**Background**

Race teams and university locomotion labs enter robots in long road races, and most build their own machine each season. They need a ready-made bipedal running humanoid that finds its own way along a road, so that their time goes into gait and navigation software. The arms serve balance only and carry nothing.

**Goals**

- Run a 21 km road course on one battery: 1.3 hours at an average of 4.5 m/s, drawing 600 W on average at 72 V.
- Take landings of three times its own weight on one leg, and steer through bends.
- Carry the teams' satellite antenna (122 mm across, four M3 threads on a 96 mm circle) under open sky, and their lidar (64 mm across, four M3 threads on a 44 mm circle) with at least 280 degrees of clear view.
- Let one person change the battery without tools in two minutes.

**Constraints**

- Mass ready to run: 45 kg.
- Standing height up to 1.9 m; width up to 650 mm with the arms hanging.
- Outdoor use at 0 to 35 °C, with dust, road spray and light rain.
- An emergency stop to ISO 13850 on the body, and a second one by radio, both cutting drive power.
- It hangs from a gantry's spreader bar for tests; the hooks are 12 mm thick and 400 mm apart.
- Volume: 30 a year. Parts and labour should stay below 60,000 euros each.
- The maker is a small robotics firm with its own assembly and test room. Within reach are shops for casting, composites, moulding, machining, sheet metal, gears, welding, printing, rubber, circuit boards and painting, and the usual catalogue suppliers.

## Design

**What a landing asks of the legs**

1. **Load case.** The first mass sum comes to about 52 kg, above the 45 kg asked for, so I load the legs with 52 kg. A landing is 3 × 52 × 9.81 = 1.53 kN.

2. **Seventeen axes.** Each leg has hip yaw, roll and pitch, knee and ankle pitch; each arm has two shoulder axes and an elbow; the waist turns. An ankle roll axis would put another drive, with 0.8 kg of bought parts alone, on the shin. Hip roll places the foot instead, at the price of less grip on side slopes.

3. **Torque at each axis.**

| Axis | Needed | Peak available |
|---|---|---|
| Knee | bent 75°, the force passes 239 mm from it: 365 N m | 400 |
| Hip pitch | force 0.2 m from the axis: 306 N m | 400 |
| Hip roll | foot under the body's middle, 62 mm inboard: 95 N m | 135 |
| Hip yaw | braking at 0.4 of the landing, 62 mm off: 38 N m | 80 |
| Waist | 25 kg at 150 mm radius, swung 15° at 1.5 Hz: 13 N m | 80 |
| Ankle | full landing up to 52 mm from the axis: 80 N m | 80 |
| Arms | 2 kg held out at 0.2 m: 4 N m | 30, 20 and 15 |

**Keeping weight out of the swinging leg**

4. **Knee drive on the hip axis.** At the knee, its 2.0 kg of bought parts alone would add 2.0 × 0.345² = 0.24 kg m² to every swing. I put the drive outboard on the hip pitch axis, where a 38 mm crank, a rod and an equal lever on the shin turn the knee one to one. The price is rod force: 400 / 0.038 = 10.5 kN at mid-stroke, and 25 kN at both ends of the 130° range, where the crank stands 25° from the rod's line. The rod's 16 × 22 mm shank buckles at about 40 kN. Its bushes see 25,000 / (15 × 12) = 139 MPa, so they are steel-backed PTFE.

5. **Yaw, then roll, then pitch.** Pitch first would carry the yaw and roll drives through every stride. Here yaw stands in the pelvis, a bracket reaches back to roll, and roll cradles pitch. The roll bearing then takes pitch torque as tilt: 400 + 1,530 × 0.0945 = 545 N m. A 50 × 80 mm crossed roller bearing, rated at about 670 N m, holds this and 50 N m for the radial load only 1.1 times. Catalogues ask about 2 under shocks, so it must grow: even the 306 N m needed leaves only 1.3.

6. **Ankle drive high on the shin.** A 28 mm crank and a thin rod move the heel. The rod carries 80 / 0.028 = 2.9 kN, and 3.5 kN at 35°.

**Two motors for eleven leg and waist drives**

7. **Hip pitch and knee.** A 110 × 25 mm frameless motor drives a 39.1:1 two-stage planetary reducer. For 400 N m it gives 400 / (39.1 × 0.92) = 11.1 N m of its 12. The output runs in a 70 × 100 mm crossed roller bearing.

8. **The other seven.** A 78 × 14 mm motor drives 31.7:1. Hip roll's 135 N m takes 4.6 N m of 4.7, so nothing is left there. Waist, yaw and roll share the ankle's motor, first gear stage and rear end, behind the larger bearing. This sharing serves the cost aim.

9. **Cooling.** Each knee sheds an estimated 150 W. A drum 126 mm across and 84 mm long has 0.033 m² of surface; at 25 W/m²K and 50 K rise it loses 42 W. The four large drives therefore get water jackets, fed side by side from a pump and radiator on the back. The other seven have grooved cases and are cooled by air.

**A frame that 30 a year can pay for**

10. **Legs and hips in 7075 aluminium, milled.** Moulded carbon shins would be lighter, but need moulds and bonded metal ends for 60 pieces a year. Cost wins, and mass suffers. The thigh is two trays closed into a box by twelve M4 screws and two dowels.

11. **Torso of two 4 mm 6061 plates,** 116 mm apart, laser-cut. The battery slides between two trays that join them.

12. **Shells in sintered PA12, 2.2 mm on the torso.** Injection tools for some two dozen shell shapes can't be repaid at this volume.

**Eyes above the shoulders**

13. **Stacked mast.** Side by side, antenna and lidar would shade each other. The lidar stands on a plate above the hood, and four 11 mm posts round it carry the antenna on its ground plane. Each post hides 11.5°.

**Power, cables and stopping**

14. The 936 Wh battery enters from the left flank on to a blind-mate socket. A power unit with a two-channel contactor and a safety timer feeds an 11 mm trunk to a fused junction box on the pelvis, and each leg drive has its own cable from there. Cables and 8 mm hoses cross the joints in free loops, held by guides on the hip drums. There are no brakes, which saves mass.

**Making**

- Drive cases, covers, flanges and end shields: turned, then drilled, 7075. Close seats share one axis, so keep them in one clamping where possible.
- Rotor shafts: turned and ground 42CrMo4.
- Pelvis, brackets, thighs, shins, cranks, rods and feet: milled 7075, with inside corners rounded for the cutter.
- Frame plates, side web, pack plate and mast trusses: laser-cut 6061, tapped where needed.
- Covers and shells: sintered PA12, painted.
- Ground plane, gaskets and soles: laser-cut sheet.
- Bought: motors, gear sets, bearings, arm servos, battery, computers, sensors, pump, radiator and fans.

**Assembly and service**

1. Build and run each drive on the bench; leak-test the jackets.
2. Fit the yaw drives, waist drive and pelvis shells.
3. Add yaw bracket, roll drive, roll bracket and pitch drive to each side.
4. Bolt on the inner thigh. Build knee drive, crank, rod and lower leg into the outer thigh, lay in the ankle's cable, then close the box.
5. Build the torso on the waist yoke and slide in the battery, then add arms, cooling pack, mast and head. Lay the inner cables and hoses before each shell closes.
6. Connect the outer cables and hoses, fill and bleed from the top, and zero the joints.

Driver boards sit under screwed rear caps, so they can be reached without opening the gears.

**Check against the brief**

- Run time 1.3 h: met on energy by a fresh, warm battery, 936 / 600 = 1.56 h; cold and age may take 17%, to be checked on the cells' data. The 600 W is to be tested; at 4.5 m/s and 52 kg it allows only 0.26 J per newton and metre. The knees' heat and the electronics take 394 W of it, so the rest must be summed first.
- Speed 4.5 m/s: to be tested. With a 0.75 m leg, stance needs 6 rad/s at the hip and swing about 12, of 18 available.
- Landing at three times its weight: hip pitch meets the case above. The knee's 365 of 400 N m leaves under a tenth on an estimated mass, and at 84° of bend nothing; mass and deepest bend must settle it. The legs' strength and fatigue life are still to be worked out. With the foot straight below the hip instead of under the body, hip roll misses it narrowly: 1,530 × 0.09 = 138 N m, of 135. The ankle misses it on the forefoot: 120 mm ahead of its axis it holds 670 N, 1.3 times body weight. The gait software, not in the model yet, must keep the landing force within 80 mm of the roll axis (122 N m) and 47 mm of the ankle's (72 N m), which leaves a tenth for error in the estimated mass. If a run can't keep to that, the ankle needs 1,530 × 0.12 = 184 N m and a heavier drive, and hip roll a stronger motor.
- Steering: ±25° of hip yaw, but only 16° outward beside a straight leg; to be tested.
- Antenna under open sky: met, only its nylon dome is above it.
- Lidar view 280°: met, about 310° after four posts and one cable.
- Battery change without tools: met; the two minutes are to be tested. One thumb screw frees the battery. With the left arm raised level, its shoulder cap, 72 mm wide, hangs 512 - 36 = 476 mm above the hip axes, and the door reaches 471.6. A cap 90 mm wide would hang at 467 and have to be unscrewed first. One person must be timed, drawing out the 5 kg battery with one hand while the other holds up the dead arm. The robot can't stand then either, and needs a rack that isn't drawn.
- Mass 45 kg: missed, about 52 kg estimated. Aluminium shins are one cause. No cheap change saves 7 kg: will the buyer take 52?
- Height 1.9 m: met, 855 + 835 = 1,690 mm.
- Width 650 mm: met, 2 × 282 = 564 mm over the knee drives' caps.
- Weather: to be tested. Drives have lip seals and gaskets, but the chest is open to cooling air and not proof against heavy rain. Its computers need sealed cases, and cooling at 35 °C has to be worked out for radiator, drives and battery.
- Emergency stop: button and radio start a 3 s safety timer in the power unit, which then opens both contactor channels; conformity to be tested. The black cover needs a yellow ground behind the button. Without brakes the robot collapses when the power goes, and cut at once it would fall at a full run. So the gait computer first brings it to a stand, in 4.5 / 2 = 2.3 s at 2 m/s², and into a crouch. The timer cuts the power whatever the gait computer does, and the driver boards, by then fed only by their capacitors, short the motor windings to slow the fall. If the gait computer fails, the robot can run on for 4.5 × 3 = 13.5 m. It then covers 4.5 × 0.6 = 2.7 m in a fall of an estimated 0.6 s, lies 1.7 m long and slides 4.5² / (2 × 0.4 × 9.81) = 2.6 m at a friction of 0.4. That makes 20.5 m, and more on a wet road, so 25 m ahead of it must stay clear. Can the buyer's courses give that? During the 3 s the legs still have power and the crouch folds the knees, so nobody may reach into them while the drives are live.
- Gantry: hooks fit, two eyes with 18 mm openings. The slings must spread past the head, so the bar hangs only 0.4 to 0.6 m above the eyes. Strength isn't shown: at 0.4 m each M6 eye bends under 255 × 121 / 400 × 0.038 = 2.9 N m, and more in a caught fall, for which it must be sized.
- Cost: not costed; quotes have to be added up before release. Shared drive parts, milled aluminium instead of carbon, laser-cut frames and sintered shells serve it.

One more limit: the battery gives 100 A, while each large drive may draw 60 A, so the controller must keep their peaks apart.

**To do next**

The model that follows has no lighter parts, larger roll bearing, stronger roll motor or heavier ankle drive; all four points and the open sums above hold up its release.

1. Try the stop on the gantry.
2. Test landings within both limits.
3. Time a battery change.
4. Settle the mass.

design.py (build123d, millimetres) builds the pieces and their assembly, and ends with product, the parts list, where each made piece names the folder of its shop programs. Its other words: bodies: what moves as one, the first standing still; joins: how the copies of a body hold; joints: a tree, each at 0 in the pose drawn; loops: pins that close a linkage; couples: gears, screws, belts and cables; cables: drawn only; order: each copy with the way it comes from, and how far; show: about six seconds of the product at work; yearly: how many are made in a year; spec: the ratings, loads, sizes and flows of such a product; drives: what moves each axis; tools: tool points with their payload; balances: it walks, flies, swims or balances; tolerances: datums, sizes and fits that matter, by piece. Part 1 of 5:

FILE: design.py
"""Running humanoid robot: 17 driven axes, liquid-cooled hip and knee drives, satellite and lidar mast."""

import functools
import math
from bisect import bisect
from contextlib import contextmanager
from itertools import accumulate
from types import SimpleNamespace as Sizes

from build123d import *


# Each link has X forward, Y left and Z up as the robot stands upright. Handed pieces are drawn for the left side.
# Pelvis and torso count their heights from the hip axes, 855 above the soles.

# ---------------------------------------------------------------- skeleton
HIP_Y, HIP_X, LEG_Y = 62, 15, 90  # yaw axis from the middle; pitch axis ahead of it; thigh outboard of the roll axis
# The hips are 552 over the drums, so that catalogue gears and bearings that bear the peak fit inside
THIGH, SHIN, ANKLE = 345, 460, 50
SHOULDER_X, SHOULDER_Y, SHOULDER_Z = 27, 168, 512
UPPER_ARM, FOREARM = 210, 212
HEAD_X, HEAD_TOP = -30, 835
# The ranges are the controller's limits, and each joint runs through them against its own two links; there are no buffers.
# The controller also keeps a leg off the other leg and the pelvis: beside a straight leg the toe turns out 16 degrees, and a raised thigh spreads 12
RANGES = {"waist": (-30, 30), "hip yaw": (-25, 25), "hip roll": (-25, 25), "hip pitch": (-45, 110), "knee": (0, 130), "ankle": (-35, 35),
          "shoulder pitch": (-90, 90), "shoulder roll": (0, 60), "elbow": (0, 130)}
LEAN, WAIST_TURN = 5, -15
STRIDE = {"right": {"hip yaw": 0, "hip roll": 17, "hip pitch": 85, "knee": 82, "ankle": 23, "shoulder pitch": 16, "shoulder roll": 2, "elbow": 100},
          "left": {"hip yaw": 0, "hip roll": -7, "hip pitch": 3, "knee": 86, "ankle": -2, "shoulder pitch": 28, "shoulder roll": 28, "elbow": 99}}

# ---------------------------------------------------------------- fasteners and fits
PITCH = {2.5: 0.45, 3: 0.5, 4: 0.7, 5: 0.8, 6: 1, 10: 1, 16: 1}  # the coolant ports are M10x1, the stop button M16x1
CLEARANCE = {2.5: 2.9, 3: 3.4, 4: 4.5, 5: 5.5, 6: 6.6}
CAP_HEAD = {2.5: 4.5, 3: 5.5, 4: 7, 5: 8.5, 6: 10}  # ISO 4762
BUTTON_HEAD = {3: 5.7, 4: 7.6, 5: 9.5}  # ISO 7380
SUNK_HEAD = 2.24  # ISO 10642, times the diameter
HEX_KEY = {2.5: 2, 3: 2, 4: 2.5, 5: 3, 6: 5}
PLAY, LEAD_IN = 0.04, 0.5  # on a pilot's diameter; its chamfer
TIGHT, K5, BOND = 0.04, 0.01, 0.02  # on the diameter: interference of a pressed cup and of an output bearing's inner ring; gap for retaining compound
SLIP = 0.02  # a dowel in the reamed hole of the piece that comes off
DOWEL = 5
WALL = 2.2  # sintered shells
SEAM = 0.4  # between two shells
SHELL_SEAT = 3  # plastic under a shell screw
TAPPING_D, TAPPING_PILOT = 2.9, 2.3

# ---------------------------------------------------------------- drives, inside
# Along Z: the mounting face is at 0, the output looks up, and depths count down from that face.
FACE, PILOT_HIGH, PILOT_DEEP = 4, 3.5, 3  # output flange above the mounting face; cover's pilot; flange's pilot recess
COVER, SEAT, SHIM, NIP = 4.5, 3, 0.3, 0.03  # the cover; front of the output bearing; the shim between them, and how far it squeezes the split outer ring
CARRIER_LIP, CARRIER_CHEEK, CARRIER_PLATE, GEAR_GAP = 2.5, 1.5, 2, 0.2  # behind the inner ring; behind the output planets; of the first stage; between them
BULKHEAD, BEARING_BOSS, AIR_GAP, TURNS_GAP = 2.5, (30, 6), 0.5, (0.5, 1)  # the end turns keep these gaps to the bulkhead and to the housing's end


def drive_sizes(**sizes):
    """Adds the depths at which the bearing, the gears and the motor end."""
    d = Sizes(**sizes)
    d.gear_start = SEAT + d.bearing[2]
    d.gear_end = d.gear_start + CARRIER_LIP + CARRIER_CHEEK + CARRIER_PLATE + 5 * GEAR_GAP + d.output.wide + d.first.wide
    d.end = d.gear_end + BULKHEAD + sum(TURNS_GAP) + sum(d.turns) + d.stator[2]
    return d


# Gears: case-hardened and ground, both stages in one ring. At the joint's peak no flank sees over 1500 MPa and no root over 650.
LARGE = drive_sizes(name="Large", od=124, pilot=94, seal=(80, 90, 5), bearing=(70, 100, 13), shield_od=126, mount=(8, 110, 5), mount_tap=10,
                    out=(8, 56, 6), out_grip=8, out_screw=30, out_pilot=36, dowel=(8, 28), carrier_boss=4, carrier_gap=0.1, pin=8,
                    module=0.8, ring_teeth=105, ring_od=96, ring_circle=91, output=Sizes(sun=27, planets=4, wide=15), first=Sizes(sun=15, planets=3, wide=7),
                    stator=(110, 76, 25), turns=(4.5, 5.5), rotor_bore=64, hub_holes=(6, 42, 16), sun_seat=14, rear_circle=115, fins=[(z, 102) for z in (20, 26, 32, 38)], dome=(78, 92),
                    board=Sizes(d=104, circle=92, pin=4, hole=4.8, block=9, inlet=(42, 4.5, 10), inlet_hole=4, socket=24, pad=(36, 18, 35)))
SMALL = drive_sizes(name="Small", od=90, pilot=62, seal=(50, 58, 4), bearing=(45, 70, 10), shield_od=90, mount=(8, 80, 4), mount_tap=10.5,
                    out=(8, 34, 4), out_grip=6, out_screw=25, out_pilot=22, dowel=(4, 22), carrier_boss=2.5, carrier_gap=0.3, pin=5,
                    module=0.6, ring_teeth=96, ring_od=70, ring_circle=65, output=Sizes(sun=24, planets=4, wide=11), first=Sizes(sun=18, planets=3, wide=4),
                    stator=(78, 58, 14), turns=(4, 4.5), rotor_bore=49, hub_holes=(6, 33, 11), sun_seat=9, rear_circle=84, fins=[(19, 76), (25, 76), (31, 76), (41, 83), (47, 83)], dome=(54, 62),
                    board=Sizes(d=73, circle=65, pin=2.5, hole=3, block=6.4, inlet=(28, 3, 7.5), inlet_hole=3, socket=19, pad=(21, 16.5, 23.2)))
# Waist, hip yaw and hip roll: the small motor and gears behind a larger bearing, which they need for the hip's torque as a tilting moment.
# It bears 670 N m. A stride gives 290 (160 and a 3 g landing), a stumble at the hip's peak 520; the screws keep its inner ring shut to 1000.
MEDIUM = drive_sizes(**vars(SMALL) | dict(name="Medium", od=94, pilot=68, seal=(55, 63, 5), bearing=(50, 80, 13), mount=(16, 87, 4), out=(8, 39, 5), out_grip=5, out_pilot=26, dowel=(5, 26), carrier_boss=5.5,
                                          fins=[(21, 76), (27, 76), (33, 76), (44, 83), (50, 83)]))
MEDIUM_STEP, FIN_GROOVE = 19, 4
CASE_DOWEL, DOWEL_OUT = (4, 14), 4  # clocks the case on its bracket; how far it stands out
ROTOR_BEARING = (15, 24, 5)  # 6802, C3
ROTOR_SEAT, JOURNAL = ROTOR_BEARING[1] + 0.01, ROTOR_BEARING[0] + 0.005  # H7, k5: only the inner rings are pressed, and the rear bearing floats on a wave spring
BEARING_LIP, WAVE_SPRING = (20.5, 1), 0.8
SHAFT_BORE, SHAFT_SHOULDER, SHAFT_WEB, SUN_RELIEF = 8, 17.6, 4.5, 6.5  # the sun's shank grips only behind the front journal
# The rotor's ring magnet has as many poles as the motor, so its field is gone on the axis; a steel collar keeps the output's magnet from the ring's sensor.
ROTOR_RING = Sizes(od=30, bore=22, thick=2, back=1, collar=(14, 12), gap=1.7, room=32)  # gap: from the board
ENCODER_ROD, ROD_BUSH, MAGNET_HOLDER, MAGNET_GAP = 3, 4, (7.4, 7), 2.1
SHIELD, BOARD_SEAT, CAP_HIGH, CAP_DOME, CAP_WALL, CAP_SCREW = 2.5, 3.5, 12, 6, 1.8, 6.5  # behind the housing's end
REGISTER, SHIELD_FLOOR, SHIELD_BOSS, REAR_BEARING = 1.8, 0.2, 38, 3.6  # ahead of the housing's end: the end shield's ring, the floor inside it, and the bearing in its boss
GASKET, GASKET_GAP = 1, 0.8  # under the cap, whose collars set the gap
BOARD_T, BOARD_BOSS = 1.6, 6
PHASE_ANGLES, THERMISTOR_ANGLES, SIGNAL_PIN, SIGNAL_HOLE = (100, 90, 80), (114, 119), 1, 1.3  # the stator's pins, on the circle of the board's screws
JACKET_SEATS, JACKET_STEP, JACKET_OD, JACKET_FROM = (122, 120), 68, 126, 46  # the rear O-ring is the smaller, so the ports pass it without touching
CHANNEL, CHANNEL_ROOT = (53, 66), 116
O_RINGS, O_RING_CORD, O_RING_GROOVE = {"Front": (49.5, 119), "Rear": (72, 117)}, 2, 2.6  # depth and root; squeezed 25%
PORT_Y, PORT_LUG, PORT_THREAD, LUG_WIDTH = 8.5, 72, 10, 34
ELBOW_HIGH, ELBOW_LONG = 10, 18  # swivel hose fitting
CAP_LUG, CAP_LUG_SKIRT = 78, 14
# Bought arm servos: across, long, output, circle on the case, circle on the output
SHOULDER_SERVO = Sizes(name="Shoulder servo", od=72, long=42, out=42, case_circle=61, out_circle=28, bore=8)
ARM_SERVO = Sizes(name="Arm servo", od=57, long=38, out=34, case_circle=47, out_circle=24, bore=0)
SERVO_FACE, SERVO_TAP = 1.5, 8

# ---------------------------------------------------------------- pelvis and hips
MOUNT_PLATE, LARGE_PLATE = 6, 7  # under a small and a large drive
YAW_FACE, WAIST_FACE = 94, 185
CLOCKS = {"waist": 90, "hip yaw": 180, "hip roll": 180, "hip pitch": 135, "knee": 180, "ankle": 0}  # where a drive's socket looks, from the X of its seat; on the left leg
PORT_CLOCKS = {"hip pitch": 113, "knee": 110}  # the same for its coolant ports
PELVIS_RIM, PELVIS_R, PELVIS_WALL = 115, 51.5, 4  # tub under the shell
PILLAR = Sizes(x0=34, x1=62, y=20, top=171, screw=(44, 13.5), seat=137.5, window_z=134, window=(38, 13), shell=(11, 160))
WAIST_PLATE = 7
YOKE = Sizes(od=100, bore=94.4, pad_from=214, top=240, pad_y=31, screw_y=25, screw_z=(221, 234))
YAW_ARM = Sizes(low=81, top=87, half=28, root=56, elbow=(-32, 66), ring=50.5, collar=18, window=[(-66, 71, 8.5), (-46, 74.5, 6.2)])
YAW_SHOULDER = Sizes(low=44, top=66, blend=20)  # where the collar slopes in to the arm
GUIDE = Sizes(lean=30, rows=(53, 67), lines=(-99, -108, -117, -125), sizes=(8, 8, 7, 5))  # a row for the hip and one for the knee: two hoses and their cables
ROLL_FACE = -70  # from the yaw axis
PITCH_FACE = 50  # from the roll axis
ROLL_ARM = Sizes(back=-77, front=-65, half=36, nose=29, ring=62.5, blend=50, cradle_y=24, cradle_r=64, horn=-55)
HUB_ROOT, CRADLE_ROOT, HORN_ROOT = 3, 2, 5  # radii at the foot of both brackets' hubs, of the cradle's wall and of its two horns
# Rows of a skin: z, back, front, right, left, fullness
PELVIS_ROWS = [(z, back, front, -half, half, (2.6, 2.2)) for z, back, front, half in ((90, -76, 66, 117), (105, -81, 67, 120), (135, -85, 68, 124), (165, -85, 68, 124), (204, -82, 67, 122))]
PELVIS_DOME = [(52, 191), (106, 178, 80), (140, 142)]  # radius and height of its top
BIB = Sizes(x=72, half=56, low=112, top=176)  # carrier of the race number
MANIFOLD = Sizes(x=-86, deep=32, half=30, low=154, top=186, grip=33.5, pitch=16, collet=13)  # four push-in ports on each end, two on top
JUNCTION = Sizes(x=-88, deep=30, half=36, low=110, top=150, foot=(15, 6), screw=(11, 122), yaw_way=(58, 143))  # fuses and inertial unit, on the rear pillar
PELVIS_VENTS, PELVIS_VENT = [(66, 22), (66, 32), (66, 42)], (16, 4)  # in its top, beside the waist: radius and angle from the flank

# ---------------------------------------------------------------- thigh and knee
CRANK, CRANK_REST = 38, 25  # knee parallelogram; its angle from the thigh with the knee straight
KNEE_BEARING, CRANK_BEARING, ANKLE_BEARING = (15, 21, 12), (20, 26, 12), (12, 16, 14)  # drawn cups: full complement at the knee, sealed at the ankle
KNEE_BUSH, ANKLE_BUSH = (15, 17, 12), (8, 10, 8)  # in the rods' eyes: steel-backed PTFE and bronze, which bear 250 MPa and need no seal
KNEE_WASHER, ANKLE_WASHER = (15, 22, 0.8), (12, 20, 1)
FORK_PLAY = 0.5  # each side of a rod's eye
# At 400 N m the knee's rod carries 10.5 kN at mid-stroke and 25 kN at the ends of the range: 138 MPa on its bushes, 0.6 of its buckling load.
# Of those 25 kN the crank's own bearing takes 18 (it bears 23), and the drive's 7.
KNEE_ROD = Sizes(eye=14.5, half=8, wide=12, shank=22, necks=(75, 55))
KNEE_FORK = Sizes(cheek=13.5, floor=2.5, eye_floor=15.5, pin_floor=11)
CRANK_STUB = (30, 10)  # long and bore: the pin in the inner thigh that the crank's far cheek turns on
CLIP = Sizes(angle=150, y=86, eye=69, cables=((-4, 7), (4, 5)))  # holds the knee's and the ankle's cable on the jacket
THIGH_FRAME = Sizes(head=63, head_y=28, upper_y=23, lower_y=19, room_y=14, deep_y=20, boss_y=26, knee=22, boss=17, post_y=18, post=5, post_circle=134, hub=74)
THIGH_OUTLINE = [(-58, -24), (-49, -72, 80), (-35, -112, 150), (-22, -162, 200), (-10, -230, 200), (-6, -284, 30), (-16, -330), (0, -345), (14, -362), (50, -300, 30), (50, -240, 200), (56, -160, 200), (62, -70, 100), (61, -15)]
THIGH_ROOM = [(-50, -30), (-44, -72, 20), (-31, -112, 20), (-18.5, -162, 20), (-6, -240), (-40, -240), (-40, -380), (60, -380), (60, -268), (47, -268), (47, -240, 20), (53, -160, 20), (58, -70, 20), (57, -15)]
THIGH_SCREWS = [(-37, -78), (-27, -112), (-15, -160), (-12, -180), (-3, -228), *[(52.5, z) for z in (-58, -72, -100, -114, -128)]]  # rear and front seam, which carry the thigh's twist
THIGH_DOWELS = [(-8, -208), (52.5, -86)]
THIGH_COVER_SCREWS = [((42, -178), 19), ((32, -258), 19), ((-2, -190), 19), ((8, -258), 19)]
THIGH_HEAD, THIGH_WIDE = 77, 32
THIGH_ROWS = [(-282, -12, 56, -25, 25, 5), (-230, -17, 58, -26, 26, 5), (-160, -29, 63, -30, 30, 5), (-110, -43, 68, -32, 32, 5), (-70, -58, 72, -32, 32, 5), (-30, -73, 76, -32, 32, 5)]
THIGH_CABLE_WAYS, THIGH_CABLE_SLOT = [(-8, -128), (6, -299)], (26, 9)

# ---------------------------------------------------------------- shin and foot
ANKLE_DRIVE, ANKLE_FACE, ANKLE_CRANK = (-16, -102), -17, 28
SPAR = Sizes(half=13, slim=11, slim_from=-205, tongue=8, tongue_from=-438, slot=6.5, slot_end=-18, web=3, ring=46)
ANKLE_ROD = Sizes(eye=9, half=5.5, wide=8, shank=12, necks=(45, 25), play=0.4)  # 3.5 kN at the peak; pinned at both ends it buckles at 7.3, and sideways at 8.4
CALF_ROWS = [(-205, -50, 32, -17.5, 17.5, 4.6), (-170, -55, 36, -20, 20, 4), (-135, -63, 42, -25, 25, 3.4), (-102, -68, 45, -26, 30, 3), (-70, -62, 49, -26, 30, 3),
             (-30, -42, 52, -25, 27, 3), (0, -20, 51, -21, 21, 3), (24, 5, 45, -15, 15, 2.6)]
CALF_SCREWS = {1: [(26, -46), (22, -168)], -1: [(26, -30), (24, -152)]}
FOOT = Sizes(heel=-98, toe=176, half=28, plate=5, foam=10, rubber=4, cheek=14, boss=12, rib_end=105)

# ---------------------------------------------------------------- torso
REAR_X, FRONT_X, FRAME_T = -52, 64, 4  # inner faces of the frame plates
SHOULDER_PLATE = Sizes(y=99, thick=7, low=470, top=550, screw_z=(477, 543))
TOP_PLATE = Sizes(low=551, top=559, screw_y=28)
EYE = Sizes(x=14, y=79, z=597, ring=29, rod=5.5, collar=13)
TORSO_ROWS = [(204, -59, 70, -55, 55, (2.4, 2.6)), (216, -64, 83, -62, 62, (2.6, 3)), (250, -69, 100, -82, 82, (3, 3.6)), (280, -72, 107, -96, 96, (3, 4)),
              (320, -75, 114, -104, 104, (3, 4)), (380, -77, 126, -116, 116, (3, 4)), (435, -78, 132, -125, 125, (3, 4.2)), (485, -78, 125, -130, 130, (3, 4.4)),
              (530, -76, 110, -130, 130, (3.2, 4.4)), (565, -70, 92, -128, 128, (3.2, 4.2)), (600, -56, 64, -122, 122, (3, 3.6))]
TORSO_WIDEST = 15
BELLY_TOP = 306  # the shells part here to fit the sintering machine
FLANK_FACET = [(75, 124, 500), (124, 52, 395), (50, 104, 320)]
SHOULDER_FACET = [(0, 0, 592), (100, 0, 592), (0, 130, 556)]
HOOD_ROWS = [(492, -30, 108, -46, 46, 4), (520, -30, 126, -58, 58, 4), (570, -30, 128, -61, 61, 4), (605, -30, 128, -51, 51, 4), (635, -30, 126, -37, 37, 3.6), (662, -30, 122, -19, 19, 3)]
HOOD_CROWN, HOOD_BROW = (46, 657), (128, 624)
HOOD_MOUTH = [(-46, 490), (46, 490), (25, 606, 16), (-25, 606, 16)]
VISOR = Sizes(front=106, low=532, screw=(19, 542), seat=5, side_screw=(80, 584))
INTAKE = [(52, 402), (66, 401), (94, 442)]
GILLS, GILL = [(97, 412), (94, 397), (91, 382)], (22, 3.5)
CHEST_LENS = (497, 14)
SCRIBE, COLLAR_LINE, BELLY_LINE = (1.4, 0.7), [(50, 498), (86, 532), (124, 546)], 237  # wide and deep: the panel lines on chest and belly
SHELL_SCREWS = {"chest": [(-40, 322), (40, 322)], "back": [(-52, 322), (52, 322), (-78, 522), (78, 522)], "belly": [(-26, 262), (26, 262)]}
BATTERY = Sizes(back=-47, front=59, right=-82, left=86, low=314, top=452, ear=6, latch_x=6)  # slides out to the left, with its door on it
RAIL = Sizes(half=72, deep=12, high=8, lip=5, play=0.4, screw_y=53, bar=11.5)  # the two trays that the battery slides between
WEB = Sizes(y=-85, thick=2, back=-42, front=54, screw_x=(-36, -20, 32, 48), socket=(-17, 424))  # ties the trays together, against fore-and-aft sway
BATTERY_SOCKET = Sizes(nose=(24, 14, 12), flange=(42, 18, 12), screws=34)
DOOR = Sizes(back=-53, front=65, top=472, screws=[(32, 335), (32, 398), (-28, 380)], grip=(30, 418, 436, 466), floor=108)  # in the left flank
POWER_UNIT = Sizes(deep=70, half=50, low=462, top=534, screws=[(-38, 472), (38, 472), (0, 524)])
NAVIGATOR = Sizes(deep=32, half=48, low=408, top=484, screws=[(-40, 420), (40, 420), (0, 474)])
GAIT_COMPUTER = Sizes(deep=24, half=42, low=338, top=394, screws=[(-34, 346), (34, 346), (0, 386)])
RADIO = Sizes(x=-44, y=-113, long=30, thick=14, low=296, top=376, band=9, screw_z=(322, 362), way_z=342)
TRUNK_WAY, PACK_WAY, MAST_WAY = (0, 270, 24), (0, 494, 14), Sizes(x=-20, d=16, low=586, top=594)  # holes for the grommets

# ---------------------------------------------------------------- backpack, mast and head
PACK = Sizes(x=-82, plate=3, back=-146, half=80, low=272, top=504, posts=[(side * y, z) for side in (-1, 1) for y, z in ((58, 342), (62, 494))], screws=[(y, z) for y in (-69, 69) for z in (290, 460)])
RADIATOR = Sizes(gap=8, deep=26, half=72, low=352, top=428, screws=[(y, z) for y in (-67, 67) for z in (358, 422)])
FAN = Sizes(side=60, thick=15, y=33, holes=50)
TANK = Sizes(deep=48, half=46, low=438, top=480, screws=[(-34, 459), (34, 459)])  # the highest point of the loop, where its air collects
FILLER = Sizes(x=-120, y=29, neck=16, cap=22, low=508, top=516)  # its cap stands in a pocket of the shelf, open from above
PUMP = Sizes(deep=50, d=54, y=-22, z=312, screws=[(-40, 312), (-4, 312)])
STOP_BUTTON, MAIN_SWITCH = (42, 324), (24, 296)  # on the back of the pack
SHELF = Sizes(back=-152, half=66, low=505, top=515, screw_x=(-138, -96), screw_y=(-40, 0, 40))
NECK = Sizes(low=659, top=666, back=-106, half=66, screw_x=(-98, -42), post=(4, 54))
TRUSS_T = 4
CAGE = Sizes(post=(30, 46), post_d=11, ring=60, ring_top=684, top=762)
LIDAR = Sizes(d=64, low=678, window=(688, 714), top=750, screws=44)
HEAD_DISC = Sizes(d=214, floor=3, top=784, boss_circle=176)
GROUND_PLANE = Sizes(d=226, low=795, thick=1)
ANTENNA = Sizes(d=122, top=806, screws=96)
DOME_D = 130

# ---------------------------------------------------------------- arms
SHOULDER_BRACKET = Sizes(neck=42, disc=76, flat=30, disc_y=(132, 138), plate=6)  # flat: half the disc's width, inside the cap
ARM_SPAR = Sizes(plate=8, head=19, bar=10, y0=-2, y1=12, ring_y=4, ring=29, bar_end=-166)
# The cap is 72 wide, so that the battery's door passes under it with the arm raised level
CAP_ROWS = [(-104, -35, 35, -30, 39, 3.5), (-70, -36, 36, -50, 40, 4), (-20, -36, 36, -60, 39, 4.5), (20, -36, 36, -60, 38, 4.5), (55, -35, 35, -60, 36, 3.5), (88, -30, 30, -60, 35, 2.6)]
CAP_FRONT_VIEW = [(50, -104), (50, 95), (33, 95), (24, 24, 8), (-32, 10, 4), (-33, -26, 10), (-4, -84, 20), (12, -104)]
CAP_SCREWS, SLEEVE_SCREWS = (-62, -80), (-122, -150)
SLEEVE_ROWS = [(-168, -24, 24, -16, 33, 3.5), (-135, -28, 28, -20, 34, 3.5), (-92, -31, 31, -24, 35, 3.5)]
FOREARM_SPAR = Sizes(y0=4.6, y1=10, hub=19, tip=5, screws=(-50, -130))
FOREARM_ROWS = [(-198, -10, 10, 4.6, 25, 2.6), (-130, -14, 14, 4.6, 28, 2.8), (-55, -19, 19, 4.6, 32, 3), (-22, -24, 24, 4.6, 35, 3.2), (0, -25, 25, 4.6, 36, 3.2),
                (12, -23, 23, 4.6, 34, 3), (21, -16, 16, 4.6, 29, 2.6), (26, -7, 7, 4.6, 20, 2.2)]


# ================================================================ sketches and features
UP, DOWN, FRONT, BACK, LEFT, RIGHT = Rot(0, 0, 0), Rot(180, 0, 0), Rot(0, 90, 0), Rot(0, -90, 0), Rot(-90, 0, 0), Rot(90, 0, 0)
FACING = {1: LEFT, -1: RIGHT}
CUT, KEEP = Mode.SUBTRACT, Mode.INTERSECT


def polar(radius, angle):
    return radius * math.cos(math.radians(angle)), radius * math.sin(math.radians(angle))


def at(facing, *points):
    """Places whose Z looks the way of facing: the mouths of holes, the seats of screws."""
    return [Pos(*p) * facing for p in points]


def around(seat, count, diameter, z=0.0, facing=UP, start=None):
    """A bolt circle on a seat. It begins half a step from X, so that it suits both hands."""
    first = 180 / count if start is None else start
    return [seat * Pos(*polar(diameter / 2, first + 360 * k / count), z) * facing for k in range(count)]


def disc(x, y, radius):
    return Face(Wire.make_circle(radius, Plane((x, y, 0))))


def outline(points):
    """A face from corners (x, y) and rounded corners (x, y, radius)."""
    spans = []
    for before, p, after in zip([points[-1], *points], points, [*points[1:], points[0]]):
        here = Vector(*p[:2])
        u, v = (Vector(*before[:2]) - here).normalized(), (Vector(*after[:2]) - here).normalized()
        half, radius = math.radians(u.get_angle(v)) / 2, p[2] if len(p) > 2 else 0
        back = radius / math.tan(half)
        spans.append((here + u * back, here + (u + v).normalized() * (radius / math.sin(half) - radius), here + v * back) if radius else (here, None, here))
    return closed(spans)


def belt(circles):
    """A face inside a belt laid anticlockwise round circles (x, y, radius); a negative radius is a hollow."""
    runs = []
    for a, b in zip(circles, [*circles[1:], circles[0]]):
        angle = math.degrees(math.atan2(b[1] - a[1], b[0] - a[0]) - math.acos((a[2] - b[2]) / math.dist(a[:2], b[:2])))
        runs.append(angle)
    spans = []
    for (x, y, r), come, go in zip(circles, [runs[-1], *runs], runs):
        sweep = (go - come) % 360 if r > 0 else -((come - go) % 360)
        spans.append(tuple(Vector(x, y) + Vector(*polar(r, come + sweep * t)) for t in (0, 0.5, 1)))
    return closed(spans)


def closed(spans):
    edges = []
    for (a, mid, b), following in zip(spans, [*spans[1:], spans[0]]):
        if mid is not None:
            edges.append(Edge.make_three_point_arc(a, mid, b))
        if (following[0] - b).length > 1e-6:
            edges.append(Edge.make_line(b, following[0]))
    face = Face(Wire(edges))
    return face if face.normal_at().Z > 0 else -face


def box(x0, x1, y0, y1, radius=0):
    return outline([(x, y, radius) for x, y in ((x0, y0), (x1, y0), (x1, y1), (x0, y1))])


def both(points):
    """An outline from its half at positive x."""
    return outline([*points, *[(-p[0], *p[1:]) for p in reversed(points)]])


def slot(x, y, length, width, angle=0):
    dx, dy = polar((length - width) / 2, angle)
    return belt([(x - dx, y - dy, width / 2), (x + dx, y + dy, width / 2)])


def arc_slot(radius, width, start, end):
    """A slot along a circle round the origin, between two angles."""
    def cap(angle, way):
        centre = Vector(*polar(radius, angle))
        return tuple(centre + Vector(*polar(way * width / 2, angle + turn)) for turn in (0, 90, 180))

    sides = [tuple(Vector(*polar(radius + way * width / 2, angle)) for angle in (start, (start + end) / 2, end)[::way]) for way in (1, -1)]
    return closed([sides[0], cap(end, 1), sides[1], cap(start, -1)])


def blended(sketch, radius):
    """The sketch with its sharp hollow corners rounded for the cutter."""
    face = sketch.faces()[0]
    hollow = [v for v in face.vertices() if sum(face.is_inside(Vector(v) + Vector(*polar(0.05, 7 + 15 * k))) for k in range(24)) > 13]
    return face.fillet_2d(radius, hollow) if hollow else face


def rounded(sketch, radius):
    """A pocket's outline as a cutter of that radius leaves it."""
    return Face(sketch.faces()[0].outer_wire().offset_2d(-radius).offset_2d(radius))


def slab(sketch, axis, start, end, mode=Mode.ADD):
    """Extrudes sketches along an axis: (y, z) along X, (x, z) along Y, (x, y) along Z."""
    plane, way = {"X": (Plane.YZ, Vector(1, 0, 0)), "Y": (Plane.XZ, Vector(0, 1, 0)), "Z": (Plane.XY, Vector(0, 0, 1))}[axis]
    faces = [face for one in (sketch if isinstance(sketch, list) else [sketch]) for face in one.faces()]
    extrude([Pos(way * min(start, end)) * (plane * face) for face in faces], abs(end - start), dir=way, mode=mode)


def broken(profile):
    """A turned profile (diameter, z) as (radius, z); a third number chamfers that corner."""
    corners, points = [Vector(p[0] / 2, p[1]) for p in profile], []
    for k, p in enumerate(profile):
        neighbours = (corners[k - 1], corners[(k + 1) % len(profile)])
        points += [corners[k] + (n - corners[k]).normalized() * p[2] for n in neighbours] if len(p) > 2 else [corners[k]]
    return [(round(p.X, 4), round(p.Y, 4)) for p in points]


def spun(profile, places=(UP,), mode=Mode.ADD):
    """Revolves a profile about Z, at each place."""
    shape = Solid.revolve(Plane.XZ * outline(broken(profile)), 360, Axis.Z)
    add([place * shape for place in places], mode=mode)


def tube(outside, inside, z0, z1):
    return [(inside, z0), (outside, z0), (outside, z1), (inside, z1)]


def drilled(places, d, depth, above=0.0):
    spun(tube(d, 0, -depth, above), places, CUT)


def tapped(places, d, depth):
    """A blind thread, with its core hole three pitches deeper."""
    core, floor = d - PITCH[d], -depth - 3 * PITCH[d]
    spun([(0, 0), (d, 0), (d, -depth), (core, -depth), (core, floor), (0, floor - 0.18 * core)], places, CUT)


def countersunk(places, d, depth, above=0.0):
    head = SUNK_HEAD * d + 0.1
    bore = 2 * math.ceil(head / 2) + 0.2
    well = [(0, above), (bore, above), (bore, 0)] if above else [(0, 0)]
    spun([*well, (head, 0), (CLEARANCE[d], (CLEARANCE[d] - head) / 2), (CLEARANCE[d], -depth), (0, -depth)], places, CUT)


def counterbored(places, d, depth, above):
    head = CAP_HEAD[d] + 1
    spun([(0, above), (head, above), (head, 0), (CLEARANCE[d], 0), (CLEARANCE[d], -depth), (0, -depth)], places, CUT)


def mount_screws(drive, seat):
    return around(seat, *drive.mount[:2], LARGE_PLATE if drive is LARGE else MOUNT_PLATE)


def output_screws(drive, seat):
    return around(seat, *drive.out[:2], FACE + drive.out_grip)


def case_dowel(drive, seat, z):
    return seat * Pos(-drive.mount[1] / 2, 0, z)


def output_dowel(drive, seat, z):
    return seat * Pos(-drive.out[1] / 2, 0, z)


def output_dowel_foot(drive):
    return 0.5 - drive.gear_start - CARRIER_LIP


def drive_mount(drive, seat, clocks, above=0.0):
    """The register and bolt circle that take a drive's case, and a hole for its dowel at each angle that it is clocked to."""
    thick = LARGE_PLATE if drive is LARGE else MOUNT_PLATE
    spun([(0, 0), (drive.pilot + 2 * LEAD_IN, 0), (drive.pilot, LEAD_IN), (drive.pilot, thick), (0, thick)], [seat], CUT)
    countersunk(mount_screws(drive, seat), drive.mount[2], thick, above)
    drilled([case_dowel(drive, seat * Rot(0, 0, clock), thick) for clock in clocks], CASE_DOWEL[0] + 0.2, thick)


def drive_hub(drive, seat, d, high):
    """The boss and spigot that sit on a drive's output flange, with the hole for its dowel."""
    spigot, tip, floor = drive.out_pilot - PLAY, FACE - PILOT_DEEP + 0.5, output_dowel_foot(drive) + drive.dowel[1] + 1
    spun([(0, tip), (spigot, tip, LEAD_IN), (spigot, FACE), (d, FACE), (d, FACE + high), (0, FACE + high)], [seat])
    drilled([output_dowel(drive, seat, floor)], drive.dowel[0] + SLIP, floor - FACE)


def servo_screws(servo, seat, circle, z, facing=UP):
    return around(seat, 4, getattr(servo, circle), z, facing)


def hand(side):
    if side < 0:
        mirror(about=Plane.XZ, mode=Mode.REPLACE)


# ---------------------------------------------------------------- sculpted skins
def section(z, x0, x1, y0, y1, front, rear, widest):
    """An outline at height z; fullness 2 is an ellipse and 6 nearly square."""
    y, half, edges = (y0 + y1) / 2, (y1 - y0) / 2, []
    mid = (x0 + x1) / 2 if widest is None else widest
    for deep, power, way in ((x1 - mid, front, 1), (x0 - mid, rear, -1)):
        turns = [k * math.pi / 400 for k in range(401)]
        fine = [Vector(mid + deep * (math.sin(t) ** (2 / power) if 0 < k < 400 else 0), y - way * half * math.copysign(abs(math.cos(t)) ** (2 / power), math.cos(t)), z) for k, t in enumerate(turns)]
        run = [0, *accumulate((b - a).length for a, b in zip(fine, fine[1:]))]
        spots = [(bisect(run, s := run[-1] * k / 14) - 1, s) for k in range(1, 14)]
        points = [fine[0], *(fine[i] + (fine[i + 1] - fine[i]) * ((s - run[i]) / (run[i + 1] - run[i])) for i, s in spots), fine[-1]]
        edges.append(Edge.make_spline(points, [Vector(w * way * run[-1] / 14, 0, 0) for w in (1, -1)], parameters=list(range(15)), scale=False))
    return Wire(edges)


def even(rows):
    """Rows at even steps, on curves that pass through the given ones and never overshoot them."""
    steps = [math.hypot(b[0] - a[0], max(abs(v - u) for u, v in zip(a[1:5], b[1:5]))) for a, b in zip(rows, rows[1:])]
    rates = [[(v - u) / h for u, v in zip(a, b)] for a, b, h in zip(rows, rows[1:], steps)]
    slopes = [rates[0], *([2 * p * q / (p + q) if p * q > 0 else 0 for p, q in zip(a, b)] for a, b in zip(rates, rates[1:])), rates[-1]]
    out, count = [], min(max(round(sum(steps) / 14), 12), 30)
    for i in range(count):
        s, k = i * sum(steps) / (count - 1), 0
        while k < len(steps) - 1 and s > steps[k]:
            s, k = s - steps[k], k + 1
        t, h = s / steps[k], steps[k]
        out.append([(1 + 2 * t) * (1 - t) ** 2 * a + t * (1 - t) ** 2 * h * p + t * t * (3 - 2 * t) * b + t * t * (t - 1) * h * q for a, b, p, q in zip(rows[k], rows[k + 1], slopes[k], slopes[k + 1])])
    return out


def skin(rows, wall=0.0, ends=(-1, 1), widest=None):
    """A smooth body along Z through rows. With wall, the room inside it, whose first and last row move along Z by ends."""
    rows = [[*r[:5], *(r[5] if isinstance(r[5], tuple) else (r[5], r[5]))] for r in rows]
    if wall:
        near = [(rows[max(k - 1, 0)], rows[min(k + 1, len(rows) - 1)]) for k in range(len(rows))]
        rows = [[r[0], *(r[i] + wall * math.hypot(1, (b[i] - a[i]) / (b[0] - a[0])) * (1 if i % 2 else -1) for i in range(1, 5)), *r[5:]] for r, (a, b) in zip(rows, near)]
        rows[0][0] += ends[0]
        rows[-1][0] += ends[1]
    return Solid.make_loft([section(*r, widest) for r in even(rows)])


def facet(points, inward=0.0):
    """Cuts a flat facet through three points off the left side, and its twin off the right."""
    for side in (1, -1):
        a, b, c = (Vector(x, side * y, z) for x, y, z in points)
        normal = (b - a).cross(c - a).normalized() * side
        split(bisect_by=Plane(a - normal * inward, z_dir=normal), keep=Keep.BOTTOM)


def screw_bosses(places, d=10):
    """Leaves bosses standing in a shell's room, from the frame out to the wall."""
    spun(tube(d, 0, -SHELL_SEAT, 70), places, CUT)


def screw_wells(places):
    counterbored(places, 3, SHELL_SEAT + 1, 80)


# ================================================================ drives
def stage_ratio(drive, stage):
    return 1 + drive.ring_teeth / stage.sun


def core(drive):
    """The drive whose motor, gears and rear end this one has."""
    return SMALL if drive is MEDIUM else drive


def stack(drive):
    """Front and back of the motor's iron."""
    front = -drive.gear_end - BULKHEAD - TURNS_GAP[0] - drive.turns[0]
    return front, front - drive.stator[2]


def planets(drive, stage):
    """Their centres and their pitch diameter."""
    sun, planet = drive.module * stage.sun, drive.module * (drive.ring_teeth - stage.sun) / 2
    return [polar((sun + planet) / 2, 45 + 360 * k / stage.planets) for k in range(stage.planets)], planet


def cover_screws(drive):
    return around(UP, 4, drive.mount[1])


def ring_screws(drive):
    return around(UP, 8, drive.ring_circle, -drive.gear_end - BULKHEAD, DOWN)


def carrier_screws(drive, z=FACE):
    """They keep flange and carrier together until the link's screws do."""
    return around(UP, 2, drive.out[1], z)


def cap_screws(drive):
    return around(UP, 4, drive.rear_circle, -drive.end - CAP_SCREW, DOWN)


def shield_screws(drive):
    return around(UP, 2, drive.rear_circle, -drive.end - SHIELD, DOWN)


def board_screws(drive):
    return around(UP, 3, drive.board.circle, -drive.end - BOARD_SEAT - BOARD_T, DOWN)


def stator_pins(board):
    """Three phases and the thermistor: centre, pin and the board's hole."""
    return [(polar(board.circle / 2, a), *size) for angles, size in ((PHASE_ANGLES, (board.pin, board.hole)), (THERMISTOR_ANGLES, (SIGNAL_PIN, SIGNAL_HOLE))) for a in angles]


def inlet_pins(board):
    """Plus, minus and the CAN pair: centre and the board's hole."""
    x, power, can = board.inlet
    return [((x, power), board.inlet_hole), ((x, -power), board.inlet_hole), ((x, -can), SIGNAL_HOLE), ((x, can), SIGNAL_HOLE)]


def terminal_block(board, play=0.0):
    """The outline of the stator's terminal block; with play, of its way through the end shield, which clocks the stator."""
    return arc_slot(board.circle / 2, board.block + 2 * play, PHASE_ANGLES[-1], THERMISTOR_ANGLES[-1])


def housing_grooves(drive):
    """Root diameter, front and back of the cooling grooves, the coolant channel and its O-ring grooves."""
    grooves = [(root, -z, -z - FIN_GROOVE) for z, root in drive.fins]
    if drive is LARGE:
        seals = [(root, -z + O_RING_GROOVE / 2, -z - O_RING_GROOVE / 2) for z, root in O_RINGS.values()]
        grooves += [seals[0], (CHANNEL_ROOT, -CHANNEL[0], -CHANNEL[1]), seals[1]]
    return grooves


def housing_profile(drive):
    bore, motor, wall, gears = drive.bearing[1], drive.stator[0], -drive.gear_end - BEARING_BOSS[1], drive.ring_od
    lip, bearing = BEARING_LIP[0], -drive.gear_end - BEARING_LIP[1]
    shoulder = [(gears, -drive.gear_start, 0.3), (bore, -drive.gear_start)] if gears < bore else []
    front, rear = (d - PLAY for d in JACKET_SEATS)
    outside = {"Large": [(drive.od, -JACKET_FROM), (front, -JACKET_FROM), (front, -CHANNEL[1] + 1), (rear, -CHANNEL[1] + 1), (rear, -drive.end, 0.3)], "Small": [(drive.od, -drive.end, LEAD_IN)],
               "Medium": [(drive.od, -MEDIUM_STEP, LEAD_IN), (SMALL.od, -MEDIUM_STEP), (SMALL.od, -drive.end, LEAD_IN)]}[drive.name]
    return [(lip, -drive.gear_end), (gears, -drive.gear_end), *shoulder, (bore, -COVER, LEAD_IN), (drive.od, -COVER, LEAD_IN), *outside,
            (motor, -drive.end, 0.3), (motor, stack(drive)[0]), (motor - 3, stack(drive)[0]), (motor - 3, wall), (ROTOR_SEAT, wall, 0.3), (ROTOR_SEAT, bearing), (lip, bearing)]


def housing_recess(drive):
    """Room for the end turns, round the boss of the front rotor bearing."""
    return drive.stator[0] - 3.4, BEARING_BOSS[0], -drive.gear_end - BEARING_BOSS[1], -drive.gear_end - BULKHEAD


def make_housing(drive):
    with BuildPart() as part:
        spun(housing_profile(drive))
        for root, front, back in housing_grooves(drive):
            spun(tube(drive.od + 2, root, back, front), mode=CUT)
        spun(tube(*housing_recess(drive)), mode=CUT)
        tapped(around(UP, *drive.mount[:2], -COVER), drive.mount[2], drive.mount_tap)
        tapped([p * Pos(0, 0, -COVER) for p in cover_screws(drive)], 3, 6.5)
        drilled([case_dowel(drive, UP, -COVER)], CASE_DOWEL[0], CASE_DOWEL[1] - DOWEL_OUT - COVER + 0.5)
        countersunk(ring_screws(drive), 3, BULKHEAD)
        tapped(around(UP, 4, drive.rear_circle, -drive.end, DOWN) + around(UP, 2, drive.rear_circle, -drive.end, DOWN), 3, 6.5)
    return part.part


def cover_profile(drive):
    """It centres on the output bearing's outer ring, and presses on it through the shim."""
    recess, lip, land, seal = drive.bearing[1] + PLAY, drive.seal[0] + 1, SHIM - SEAT, PILOT_HIGH - drive.seal[2]
    return [(lip, land + 0.3), (lip, seal), (drive.seal[1], seal), (drive.seal[1], PILOT_HIGH, LEAD_IN), (drive.pilot - PLAY, PILOT_HIGH, LEAD_IN), (drive.pilot - PLAY, 0),
            (drive.od, 0, LEAD_IN), (drive.od, -COVER, LEAD_IN), (recess, -COVER, 0.3), (recess, land), (recess - 9, land), (recess - 9, land + 0.3)]


def make_output_cover(drive):
    with BuildPart() as part:
        spun(cover_profile(drive))
        drilled(around(UP, *drive.mount[:2]), CLEARANCE[drive.mount[2]], COVER)
        drilled([case_dowel(drive, UP, 0)], CASE_DOWEL[0] + 0.2, COVER)
        countersunk(cover_screws(drive), 3, COVER)
    return part.part


def flange_profile(drive):
    back, floor, web, seat, room = drive.carrier_boss + drive.carrier_gap - drive.gear_start, FACE - PILOT_DEEP, -5, drive.bearing[0] + K5, drive.out[1] - 14
    return [(ENCODER_ROD, web), (ENCODER_ROD, floor), (drive.out_pilot, floor), (drive.out_pilot, FACE, LEAD_IN), (drive.seal[0], FACE, LEAD_IN), (drive.seal[0], -SEAT),
            (seat, -SEAT), (seat, back, LEAD_IN), (room, back, LEAD_IN), (room, web)]


def make_output_flange(drive):
    """The link's screws pass through it into the steel planet carrier, and clamp the bearing's inner ring between the two. One dowel runs through all three.
    In the large drive they then draw the carrier down on to the flange's back, which keeps it from dishing."""
    through = FACE + drive.gear_start
    with BuildPart() as part:
        spun(flange_profile(drive))
        drilled(around(UP, *drive.out[:2], FACE), CLEARANCE[drive.out[2]], through)
        countersunk(carrier_screws(drive), 3, through)
        drilled([output_dowel(drive, UP, FACE)], drive.dowel[0], through)
    return part.part


def shaft_profile(drive):
    front, middle, rear = -drive.gear_end - BEARING_BOSS[1], sum(stack(drive)) / 2 + 1, REAR_BEARING + ROTOR_BEARING[2] - drive.end
    a, b, nose, tail = middle + SHAFT_WEB / 2, middle - SHAFT_WEB / 2, -drive.gear_end - 0.5, rotor_ring_back(drive)
    return [(SHAFT_BORE, nose, 0.3), (JOURNAL, nose, LEAD_IN), (JOURNAL, front), (SHAFT_SHOULDER, front), (SHAFT_SHOULDER, a), (drive.rotor_bore - PLAY, a, LEAD_IN),
            (drive.rotor_bore - PLAY, b, LEAD_IN), (SHAFT_SHOULDER, b), (SHAFT_SHOULDER, rear), (JOURNAL, rear), (JOURNAL, tail, LEAD_IN), (SHAFT_BORE, tail, 0.3)]


def make_rotor_shaft(drive):
    with BuildPart() as part:
        spun(shaft_profile(drive))
        drilled(around(UP, *drive.hub_holes[:2], stack(drive)[0]), drive.hub_holes[2], drive.stator[2])
    return part.part


def rotor_ring_back(drive):
    return ROTOR_RING.gap + ROTOR_RING.thick + ROTOR_RING.back - BOARD_SEAT - drive.end


def shield_profile(drive):
    z, spigot, boss = -drive.end, drive.stator[0] - PLAY, REAR_BEARING + ROTOR_BEARING[2] - drive.end
    spring = z + REAR_BEARING - WAVE_SPRING
    return [(BEARING_LIP[0], spring), (ROTOR_SEAT, spring), (ROTOR_SEAT, boss, 0.3), (SHIELD_BOSS - 2, boss, LEAD_IN), (SHIELD_BOSS - 2, z + REGISTER + 2), (SHIELD_BOSS, z + REGISTER + 1), (SHIELD_BOSS, z + REGISTER),
            (spigot, z + REGISTER, 0.3), (spigot, z), (drive.shield_od, z), (drive.shield_od, z - SHIELD), (ROTOR_RING.room, z - SHIELD), (ROTOR_RING.room, spring - BEARING_LIP[1]), (BEARING_LIP[0], spring - BEARING_LIP[1])]


def shield_recess(drive):
    return drive.stator[0] - 4, SHIELD_BOSS + 0.4, REGISTER - drive.end, SHIELD_FLOOR - drive.end


def make_end_shield(drive):
    """Carries the rear rotor bearing. The board stands on three bosses, 1 clear of its back, and sheds its heat into it through an insulating pad."""
    with BuildPart() as part:
        spun(shield_profile(drive))
        spun(tube(*shield_recess(drive)), mode=CUT)
        spun(tube(BOARD_BOSS, 0, -BOARD_T - BOARD_SEAT + SHIELD, -BOARD_T), board_screws(drive))
        drilled(around(UP, 4, drive.rear_circle, -drive.end) + around(UP, 2, drive.rear_circle, -drive.end), CLEARANCE[3], SHIELD)
        drilled([p * Pos(0, 0, -BOARD_T) for p in board_screws(drive)], 2.5, BOARD_SEAT + 1)
        slab(terminal_block(drive.board, 0.15), "Z", -drive.end + 2, -drive.end - BOARD_SEAT, CUT)
    return part.part


def ports():
    return at(FRONT, *[(PORT_LUG, y, -sum(CHANNEL) / 2) for y in (-PORT_Y, PORT_Y)])


def make_coolant_jacket():
    front, rear = JACKET_SEATS
    with BuildPart() as part:
        lug = belt([(PORT_LUG - 4, -LUG_WIDTH / 2 + 4, 4), (PORT_LUG - 4, LUG_WIDTH / 2 - 4, 4), (40, LUG_WIDTH / 2 + 4, 4), (40, -LUG_WIDTH / 2 - 4, 4)])
        slab(blended(disc(0, 0, JACKET_OD / 2) + lug, 9), "Z", -JACKET_FROM, -LARGE.end + 0.1)
        spun([(0, 0), (front + 2, 0), (front + 2, -JACKET_FROM), (front, -JACKET_FROM - 1), (front, -JACKET_STEP), (rear, -JACKET_STEP, 0.9), (rear, -LARGE.end), (0, -LARGE.end)], mode=CUT)
        drilled(ports(), PORT_THREAD, 16)
    return part.part


def socket_span(drive):
    """The socket's nose lies on the gasket, and fills the notch in the cap's wall."""
    return -drive.end - SHIELD - GASKET_GAP, -drive.end - CAP_HIGH + CAP_WALL


def socket_place(drive):
    return Pos(drive.shield_od / 2, 0, sum(socket_span(drive)) / 2)


def screw_notches(drive, angles):
    return [slot(*polar(drive.rear_circle / 2 + 3, angle), 12.4, 6.4, angle) for angle in angles]


def make_drive_cap(drive, lug=False):
    """Covers the driver board; its crown takes the capacitors. On the knee it has a hood over the plug."""
    (rim, roof), top, radius, half = socket_span(drive), -drive.end - CAP_HIGH, drive.shield_od / 2, drive.board.socket / 2
    crown, foot = drive.dome
    with BuildPart() as part:
        spun([(0, rim), (2 * radius, rim), (2 * radius, top, 2), (foot, top), (crown, top - CAP_DOME), (0, top - CAP_DOME)])
        if lug:
            hood = outline([(45, -34), (CAP_LUG, -half - 4, 4), (CAP_LUG, half + 4, 4), (45, 34)])
            slab(hood, "Z", rim, top)
            slab(hood - disc(0, 0, radius + 0.6), "Z", rim, rim + CAP_LUG_SKIRT)
            slab(box(radius + 0.3, CAP_LUG + 1, -half - 1, half + 1), "Z", rim + 1.5, roof, CUT)
        with BuildPart(mode=CUT):
            spun([(0, rim), (2 * (radius - CAP_WALL), rim), (2 * (radius - CAP_WALL), roof, 1), (foot - 1.5, roof), (crown - 1.5, roof - CAP_DOME), (0, roof - CAP_DOME)])
            spun(tube(9.5, 0, -10, 10), cap_screws(drive) + shield_screws(drive), CUT)
        spun(tube(5.6, 0, SHIELD - CAP_SCREW, 0), cap_screws(drive))
        drilled(cap_screws(drive), CLEARANCE[3], 10)
        slab(screw_notches(drive, range(45, 360, 90)), "Z", -drive.end - CAP_SCREW, top, CUT)
        slab(screw_notches(drive, (90, 270)), "Z", rim, rim - 2.7, CUT)
        slab(box(radius - 10, radius + 1, -half, half), "Z", rim + CAP_LUG_SKIRT, roof, CUT)
    return part.part


def make_cap_gasket(drive):
    radius, angles = drive.shield_od / 2, (45, 90, 135, 225, 270, 315)
    with BuildPart() as part:
        room = disc(0, 0, radius - 3) - [disc(*polar(drive.rear_circle / 2, angle), 5.2) for angle in angles]
        slab(disc(0, 0, radius) - room - screw_notches(drive, angles), "Z", 0, GASKET)
    return part.part


def make_driver_board(drive):
    """Drawn with its parts upward; in the drive it lies turned over about X."""
    board = drive.board
    with BuildPart() as part:
        Cylinder(board.d / 2, BOARD_T, align=(Align.CENTER, Align.CENTER, Align.MIN))
        drilled(around(UP, 3, board.circle, BOARD_T), 2.7, BOARD_T)
        for (x, y), *_, hole in stator_pins(board) + inlet_pins(board):
            drilled([Pos(x, -y, BOARD_T)], hole, BOARD_T)
    return part.part


# ---------------------------------------------------------------- bought parts of the drives
def make_ring(outside, inside, z0, z1):
    with BuildPart() as part:
        spun(tube(outside, inside, z0, z1))
    return part.part


def make_roller_ring(drive, outer):
    """A ring of the crossed roller bearing: RB7013, RB5013 or RB4510."""
    bore, od, _ = drive.bearing
    middle = (bore + od) / 2
    return make_ring(*((od, middle + 0.5) if outer else (middle - 0.5, bore)), -drive.gear_start, -SEAT)


def make_ball_ring(outer):
    """A ring of the rotor's bearing; the row of balls goes with the inner one."""
    bore, od, wide = ROTOR_BEARING
    parting, balls = (18.4, 21) if outer else (17.9, 20.8)
    race = [(parting, 0), (parting, 1.6 - 0.05 * outer), (balls, wide / 2), (parting, wide - 1.6 + 0.05 * outer), (parting, wide)]
    with BuildPart() as part:
        spun([*race, (od if outer else bore, wide), (od if outer else bore, 0)])
    return part.part


def make_bearing_shim(drive):
    return make_ring(drive.bearing[1] - 0.2, drive.bearing[1] - 9, -SEAT - NIP, SHIM - SEAT)


def make_lip_seal(drive):
    with BuildPart() as part:
        shaft, od, z, seat = drive.seal[0], drive.seal[1] + TIGHT, PILOT_HIGH, PILOT_HIGH - drive.seal[2]
        spun([(od, seat), (od, z), (shaft + 1.5, z), (shaft, z - 2), (shaft + 1.5, z - 2.5), (shaft + 2.5, z - 1), (od - 2, z - 1), (od - 2, seat)])
    return part.part


def ring_gear_taps(drive):
    return [p * Pos(0, 0, -BULKHEAD) for p in ring_screws(drive)]


def make_ring_gear(drive):
    """Bonded in the housing and screwed to its bulkhead. Where the housing has no shoulder, the output bearing stands on it."""
    bore, od, teeth = drive.module * drive.ring_teeth + 0.2, drive.ring_od, -drive.gear_start - CARRIER_LIP
    top = -drive.gear_start - (0.5 if od < drive.bearing[1] else 0)
    with BuildPart() as part:
        spun([(bore, -drive.gear_end), (od, -drive.gear_end, LEAD_IN), (od, top), (od - 5, top), (od - 5, teeth), (bore, teeth)])
        drilled(ring_gear_taps(drive), 3, 8)
    return part.part


def carrier_taps(drive):
    """The link's screws and the two small ones: places, thread and depth."""
    z, depth = drive.carrier_boss - drive.gear_start, drive.carrier_boss + CARRIER_LIP
    return [(around(UP, *drive.out[:2], z), drive.out[2], depth), (carrier_screws(drive, z), 3, depth)]

def gear_levels(drive):
    """Front of the output planets, of the first stage's plate and of its planets."""
    output = -drive.gear_start - CARRIER_LIP - GEAR_GAP
    plate = output - drive.output.wide - CARRIER_CHEEK - 2 * GEAR_GAP
    return output, plate, plate - CARRIER_PLATE - GEAR_GAP


def make_planet_carrier(drive):
    """Output stage: four planets on needle rollers, on pins pressed into both cheeks. The front cheek is the presser of the bearing's inner ring."""
    (centres, planet), sun, top = planets(drive, drive.output), drive.module * drive.output.sun, gear_levels(drive)[0]
    back, bore, low, room = -drive.gear_start, drive.bearing[0], top - drive.output.wide, drive.out[1] - 15
    with BuildPart() as part:
        spun([(room, back + drive.carrier_boss), (bore - BOND, back + drive.carrier_boss, LEAD_IN), (bore - BOND, back), (bore + 7, back), (bore + 7, back - CARRIER_LIP), (room, back - CARRIER_LIP)])
        slab([disc(x, y, drive.pin / 2) for x, y in centres], "Z", back, low - 1)
        slab([disc(x, y, planet / 2 - 0.1) for x, y in centres], "Z", top, low)
        spun(tube(sun + planet + drive.pin + 4, sun + planet - drive.pin - 4, low - GEAR_GAP - CARRIER_CHEEK, low - GEAR_GAP))
        for places, d, depth in carrier_taps(drive):
            drilled(places, d, depth)
        drilled([output_dowel(drive, UP, back + drive.carrier_boss)], drive.dowel[0], drive.carrier_boss + CARRIER_LIP)
    return part.part


def make_first_stage(drive):
    """Input stage: three planets on a carrier that ends in the sun of the output stage."""
    (centres, planet), (top, plate, front) = planets(drive, drive.first), gear_levels(drive)
    with BuildPart() as part:
        spun(tube(drive.module * drive.output.sun - 0.2, ENCODER_ROD + 1, plate, top))
        slab(belt([(x, y, drive.pin / 2 + 3) for x, y in centres]) - disc(0, 0, (ENCODER_ROD + 1) / 2), "Z", plate, plate - CARRIER_PLATE)
        slab([disc(x, y, drive.pin / 2) for x, y in centres], "Z", plate, front)
        slab([disc(x, y, planet / 2 - 0.1) for x, y in centres], "Z", front, front - drive.first.wide)
    return part.part


def make_sun(drive):
    top, sun, shoulder = gear_levels(drive)[2], drive.module * drive.first.sun - 0.2, -drive.gear_end - 0.5
    seat, end = shoulder - SUN_RELIEF, shoulder - SUN_RELIEF - drive.sun_seat
    with BuildPart() as part:
        spun([(ENCODER_ROD + 1, top), (sun, top), (sun, shoulder), (SHAFT_BORE - 0.1, shoulder), (SHAFT_BORE - 0.1, seat), (SHAFT_BORE + 0.03, seat), (SHAFT_BORE + 0.03, end, LEAD_IN), (ENCODER_ROD + 1, end)])
    return part.part


def make_stator(drive):
    """Potted, with a terminal block whose pins the driver board plugs on to."""
    (od, bore, _), (front, back), seat = drive.stator, stack(drive), -drive.end - BOARD_SEAT
    turns = front + drive.turns[0], back - drive.turns[1]
    with BuildPart() as part:
        spun([(bore, front), (bore + 2, front), (bore + 2, turns[0]), (od - 5, turns[0]), (od - 5, front), (od - PLAY, front), (od - PLAY, back), (od - 5, back), (od - 5, turns[1]), (bore + 2, turns[1]), (bore + 2, back), (bore, back)])
        slab(terminal_block(drive.board), "Z", turns[1], seat + 0.6)
        slab([disc(*centre, pin / 2) for centre, pin, _ in stator_pins(drive.board)], "Z", turns[1], seat - BOARD_T - 3.5)
    return part.part


def make_rotor(drive):
    return make_ring(drive.stator[1] - 2 * AIR_GAP, drive.rotor_bore, stack(drive)[1], stack(drive)[0])


def make_rotor_ring():
    """The ring magnet on its steel hub, which caps the shaft's end at 0."""
    r, sleeve = ROTOR_RING, 2
    face = -r.back - r.thick
    with BuildPart() as part:
        spun([(r.collar[1], 0), (JOURNAL + BOND, 0), (JOURNAL + BOND, sleeve), (SHAFT_SHOULDER, sleeve), (SHAFT_SHOULDER, 0), (r.od, 0), (r.od, face), (r.bore, face), (r.bore, -r.back),
              (r.collar[0], -r.back), (r.collar[0], face), (r.collar[1], face)])
    return part.part


def make_magnet_holder():
    """The magnet's face is at 0; behind it a reamed bore takes the rod."""
    d, long = MAGNET_HOLDER
    with BuildPart() as part:
        spun([(0, 0), (d, 0), (d, long), (ENCODER_ROD, long, 0.3), (ENCODER_ROD, 3), (0, 3)])
    return part.part


def encoder_rod_long(drive):
    return drive.end + BOARD_SEAT - MAGNET_GAP - 3


def make_encoder_rod(drive):
    """Carries the output's angle back to the board, through both suns and a bush in the rotor shaft."""
    return make_ring(ENCODER_ROD - BOND, 0, -encoder_rod_long(drive), 0)


def make_thermal_pad(drive):
    half, low, high = drive.board.pad
    with BuildPart() as part:
        slab(disc(0, 0, drive.board.d / 2 - 4) & box(-half, half, low, high), "Z", 0, BOARD_SEAT - SHIELD)
    return part.part


def make_o_ring(which):
    with BuildPart() as part:
        Torus((O_RINGS[which][1] + O_RING_CORD) / 2, O_RING_CORD / 2)
    return part.part


def make_baffle():
    """Shuts the channel between the two ports, so that the coolant goes all round. It is bedded in sealant."""
    with BuildPart() as part:
        slab((disc(0, 0, JACKET_SEATS[0] / 2 - 0.3) - disc(0, 0, CHANNEL_ROOT / 2)) & box(0, JACKET_OD, -2.5, 2.5), "Z", -CHANNEL[0] - 0.2, -CHANNEL[1] + 0.2)
    return part.part


def make_hose_fitting():
    with BuildPart() as part:
        spun([(0, -6), (PORT_THREAD, -6), (PORT_THREAD, 0), (13, 0), (13, ELBOW_HIGH + 6.5, 2), (0, ELBOW_HIGH + 6.5)])
        spun([(0, 0), (12, 0), (12, ELBOW_LONG - 3), (10, ELBOW_LONG - 3), (10, ELBOW_LONG), (0, ELBOW_LONG)], at(BACK, (0, 0, ELBOW_HIGH)))
        drilled(at(DOWN, (0, 0, -6)), 6, ELBOW_HIGH + 9.5)
        drilled(at(BACK, (-ELBOW_LONG, 0, ELBOW_HIGH)), 5.5, ELBOW_LONG)
    return part.part


def make_motor_socket(drive):
    """Soldered into the board; the stator's pins enter it from below."""
    top, pins = -drive.end - BOARD_SEAT - BOARD_T, stator_pins(drive.board)
    with BuildPart() as part:
        slab(terminal_block(drive.board), "Z", top, top - 4)
        slab([disc(*centre, hole / 2 - 0.02) for centre, _, hole in pins], "Z", top, top + BOARD_T)
        slab([disc(*centre, pin / 2) for centre, pin, _ in pins], "Z", top - 4, top + BOARD_T, CUT)
    return part.part


def keyed_mouth(wide, high):
    """A socket's mouth; the cut corner lets the plug in one way only."""
    return outline([(-wide / 2, -high / 2), (wide / 2, -high / 2), (wide / 2, high / 2 - 1.5), (wide / 2 - 1.5, high / 2), (-wide / 2, high / 2)])


def make_drive_socket(drive):
    """Soldered into the board. Its nose has a rubber skin that seals in the cap's notch."""
    board, (rim, roof), top, radius = drive.board, socket_span(drive), -drive.end - BOARD_SEAT - BOARD_T, drive.shield_od / 2
    with BuildPart() as part:
        slab(box(board.inlet[0] - 3, radius, -board.socket / 2, board.socket / 2), "Z", top, roof)
        slab(box(board.d / 2 + 0.5, radius, -board.socket / 2, board.socket / 2), "Z", rim, top)
        slab([disc(*centre, hole / 2 - 0.02) for centre, hole in inlet_pins(board)], "Z", top, top + BOARD_T)
        slab(Pos(0, (rim + roof) / 2) * keyed_mouth(board.socket - 2, 5), "X", radius - 1, radius, CUT)
    return part.part


def servo_taps(servo):
    return [*servo_screws(servo, UP, "case_circle", 0), *servo_screws(servo, UP, "case_circle", -servo.long, DOWN)]
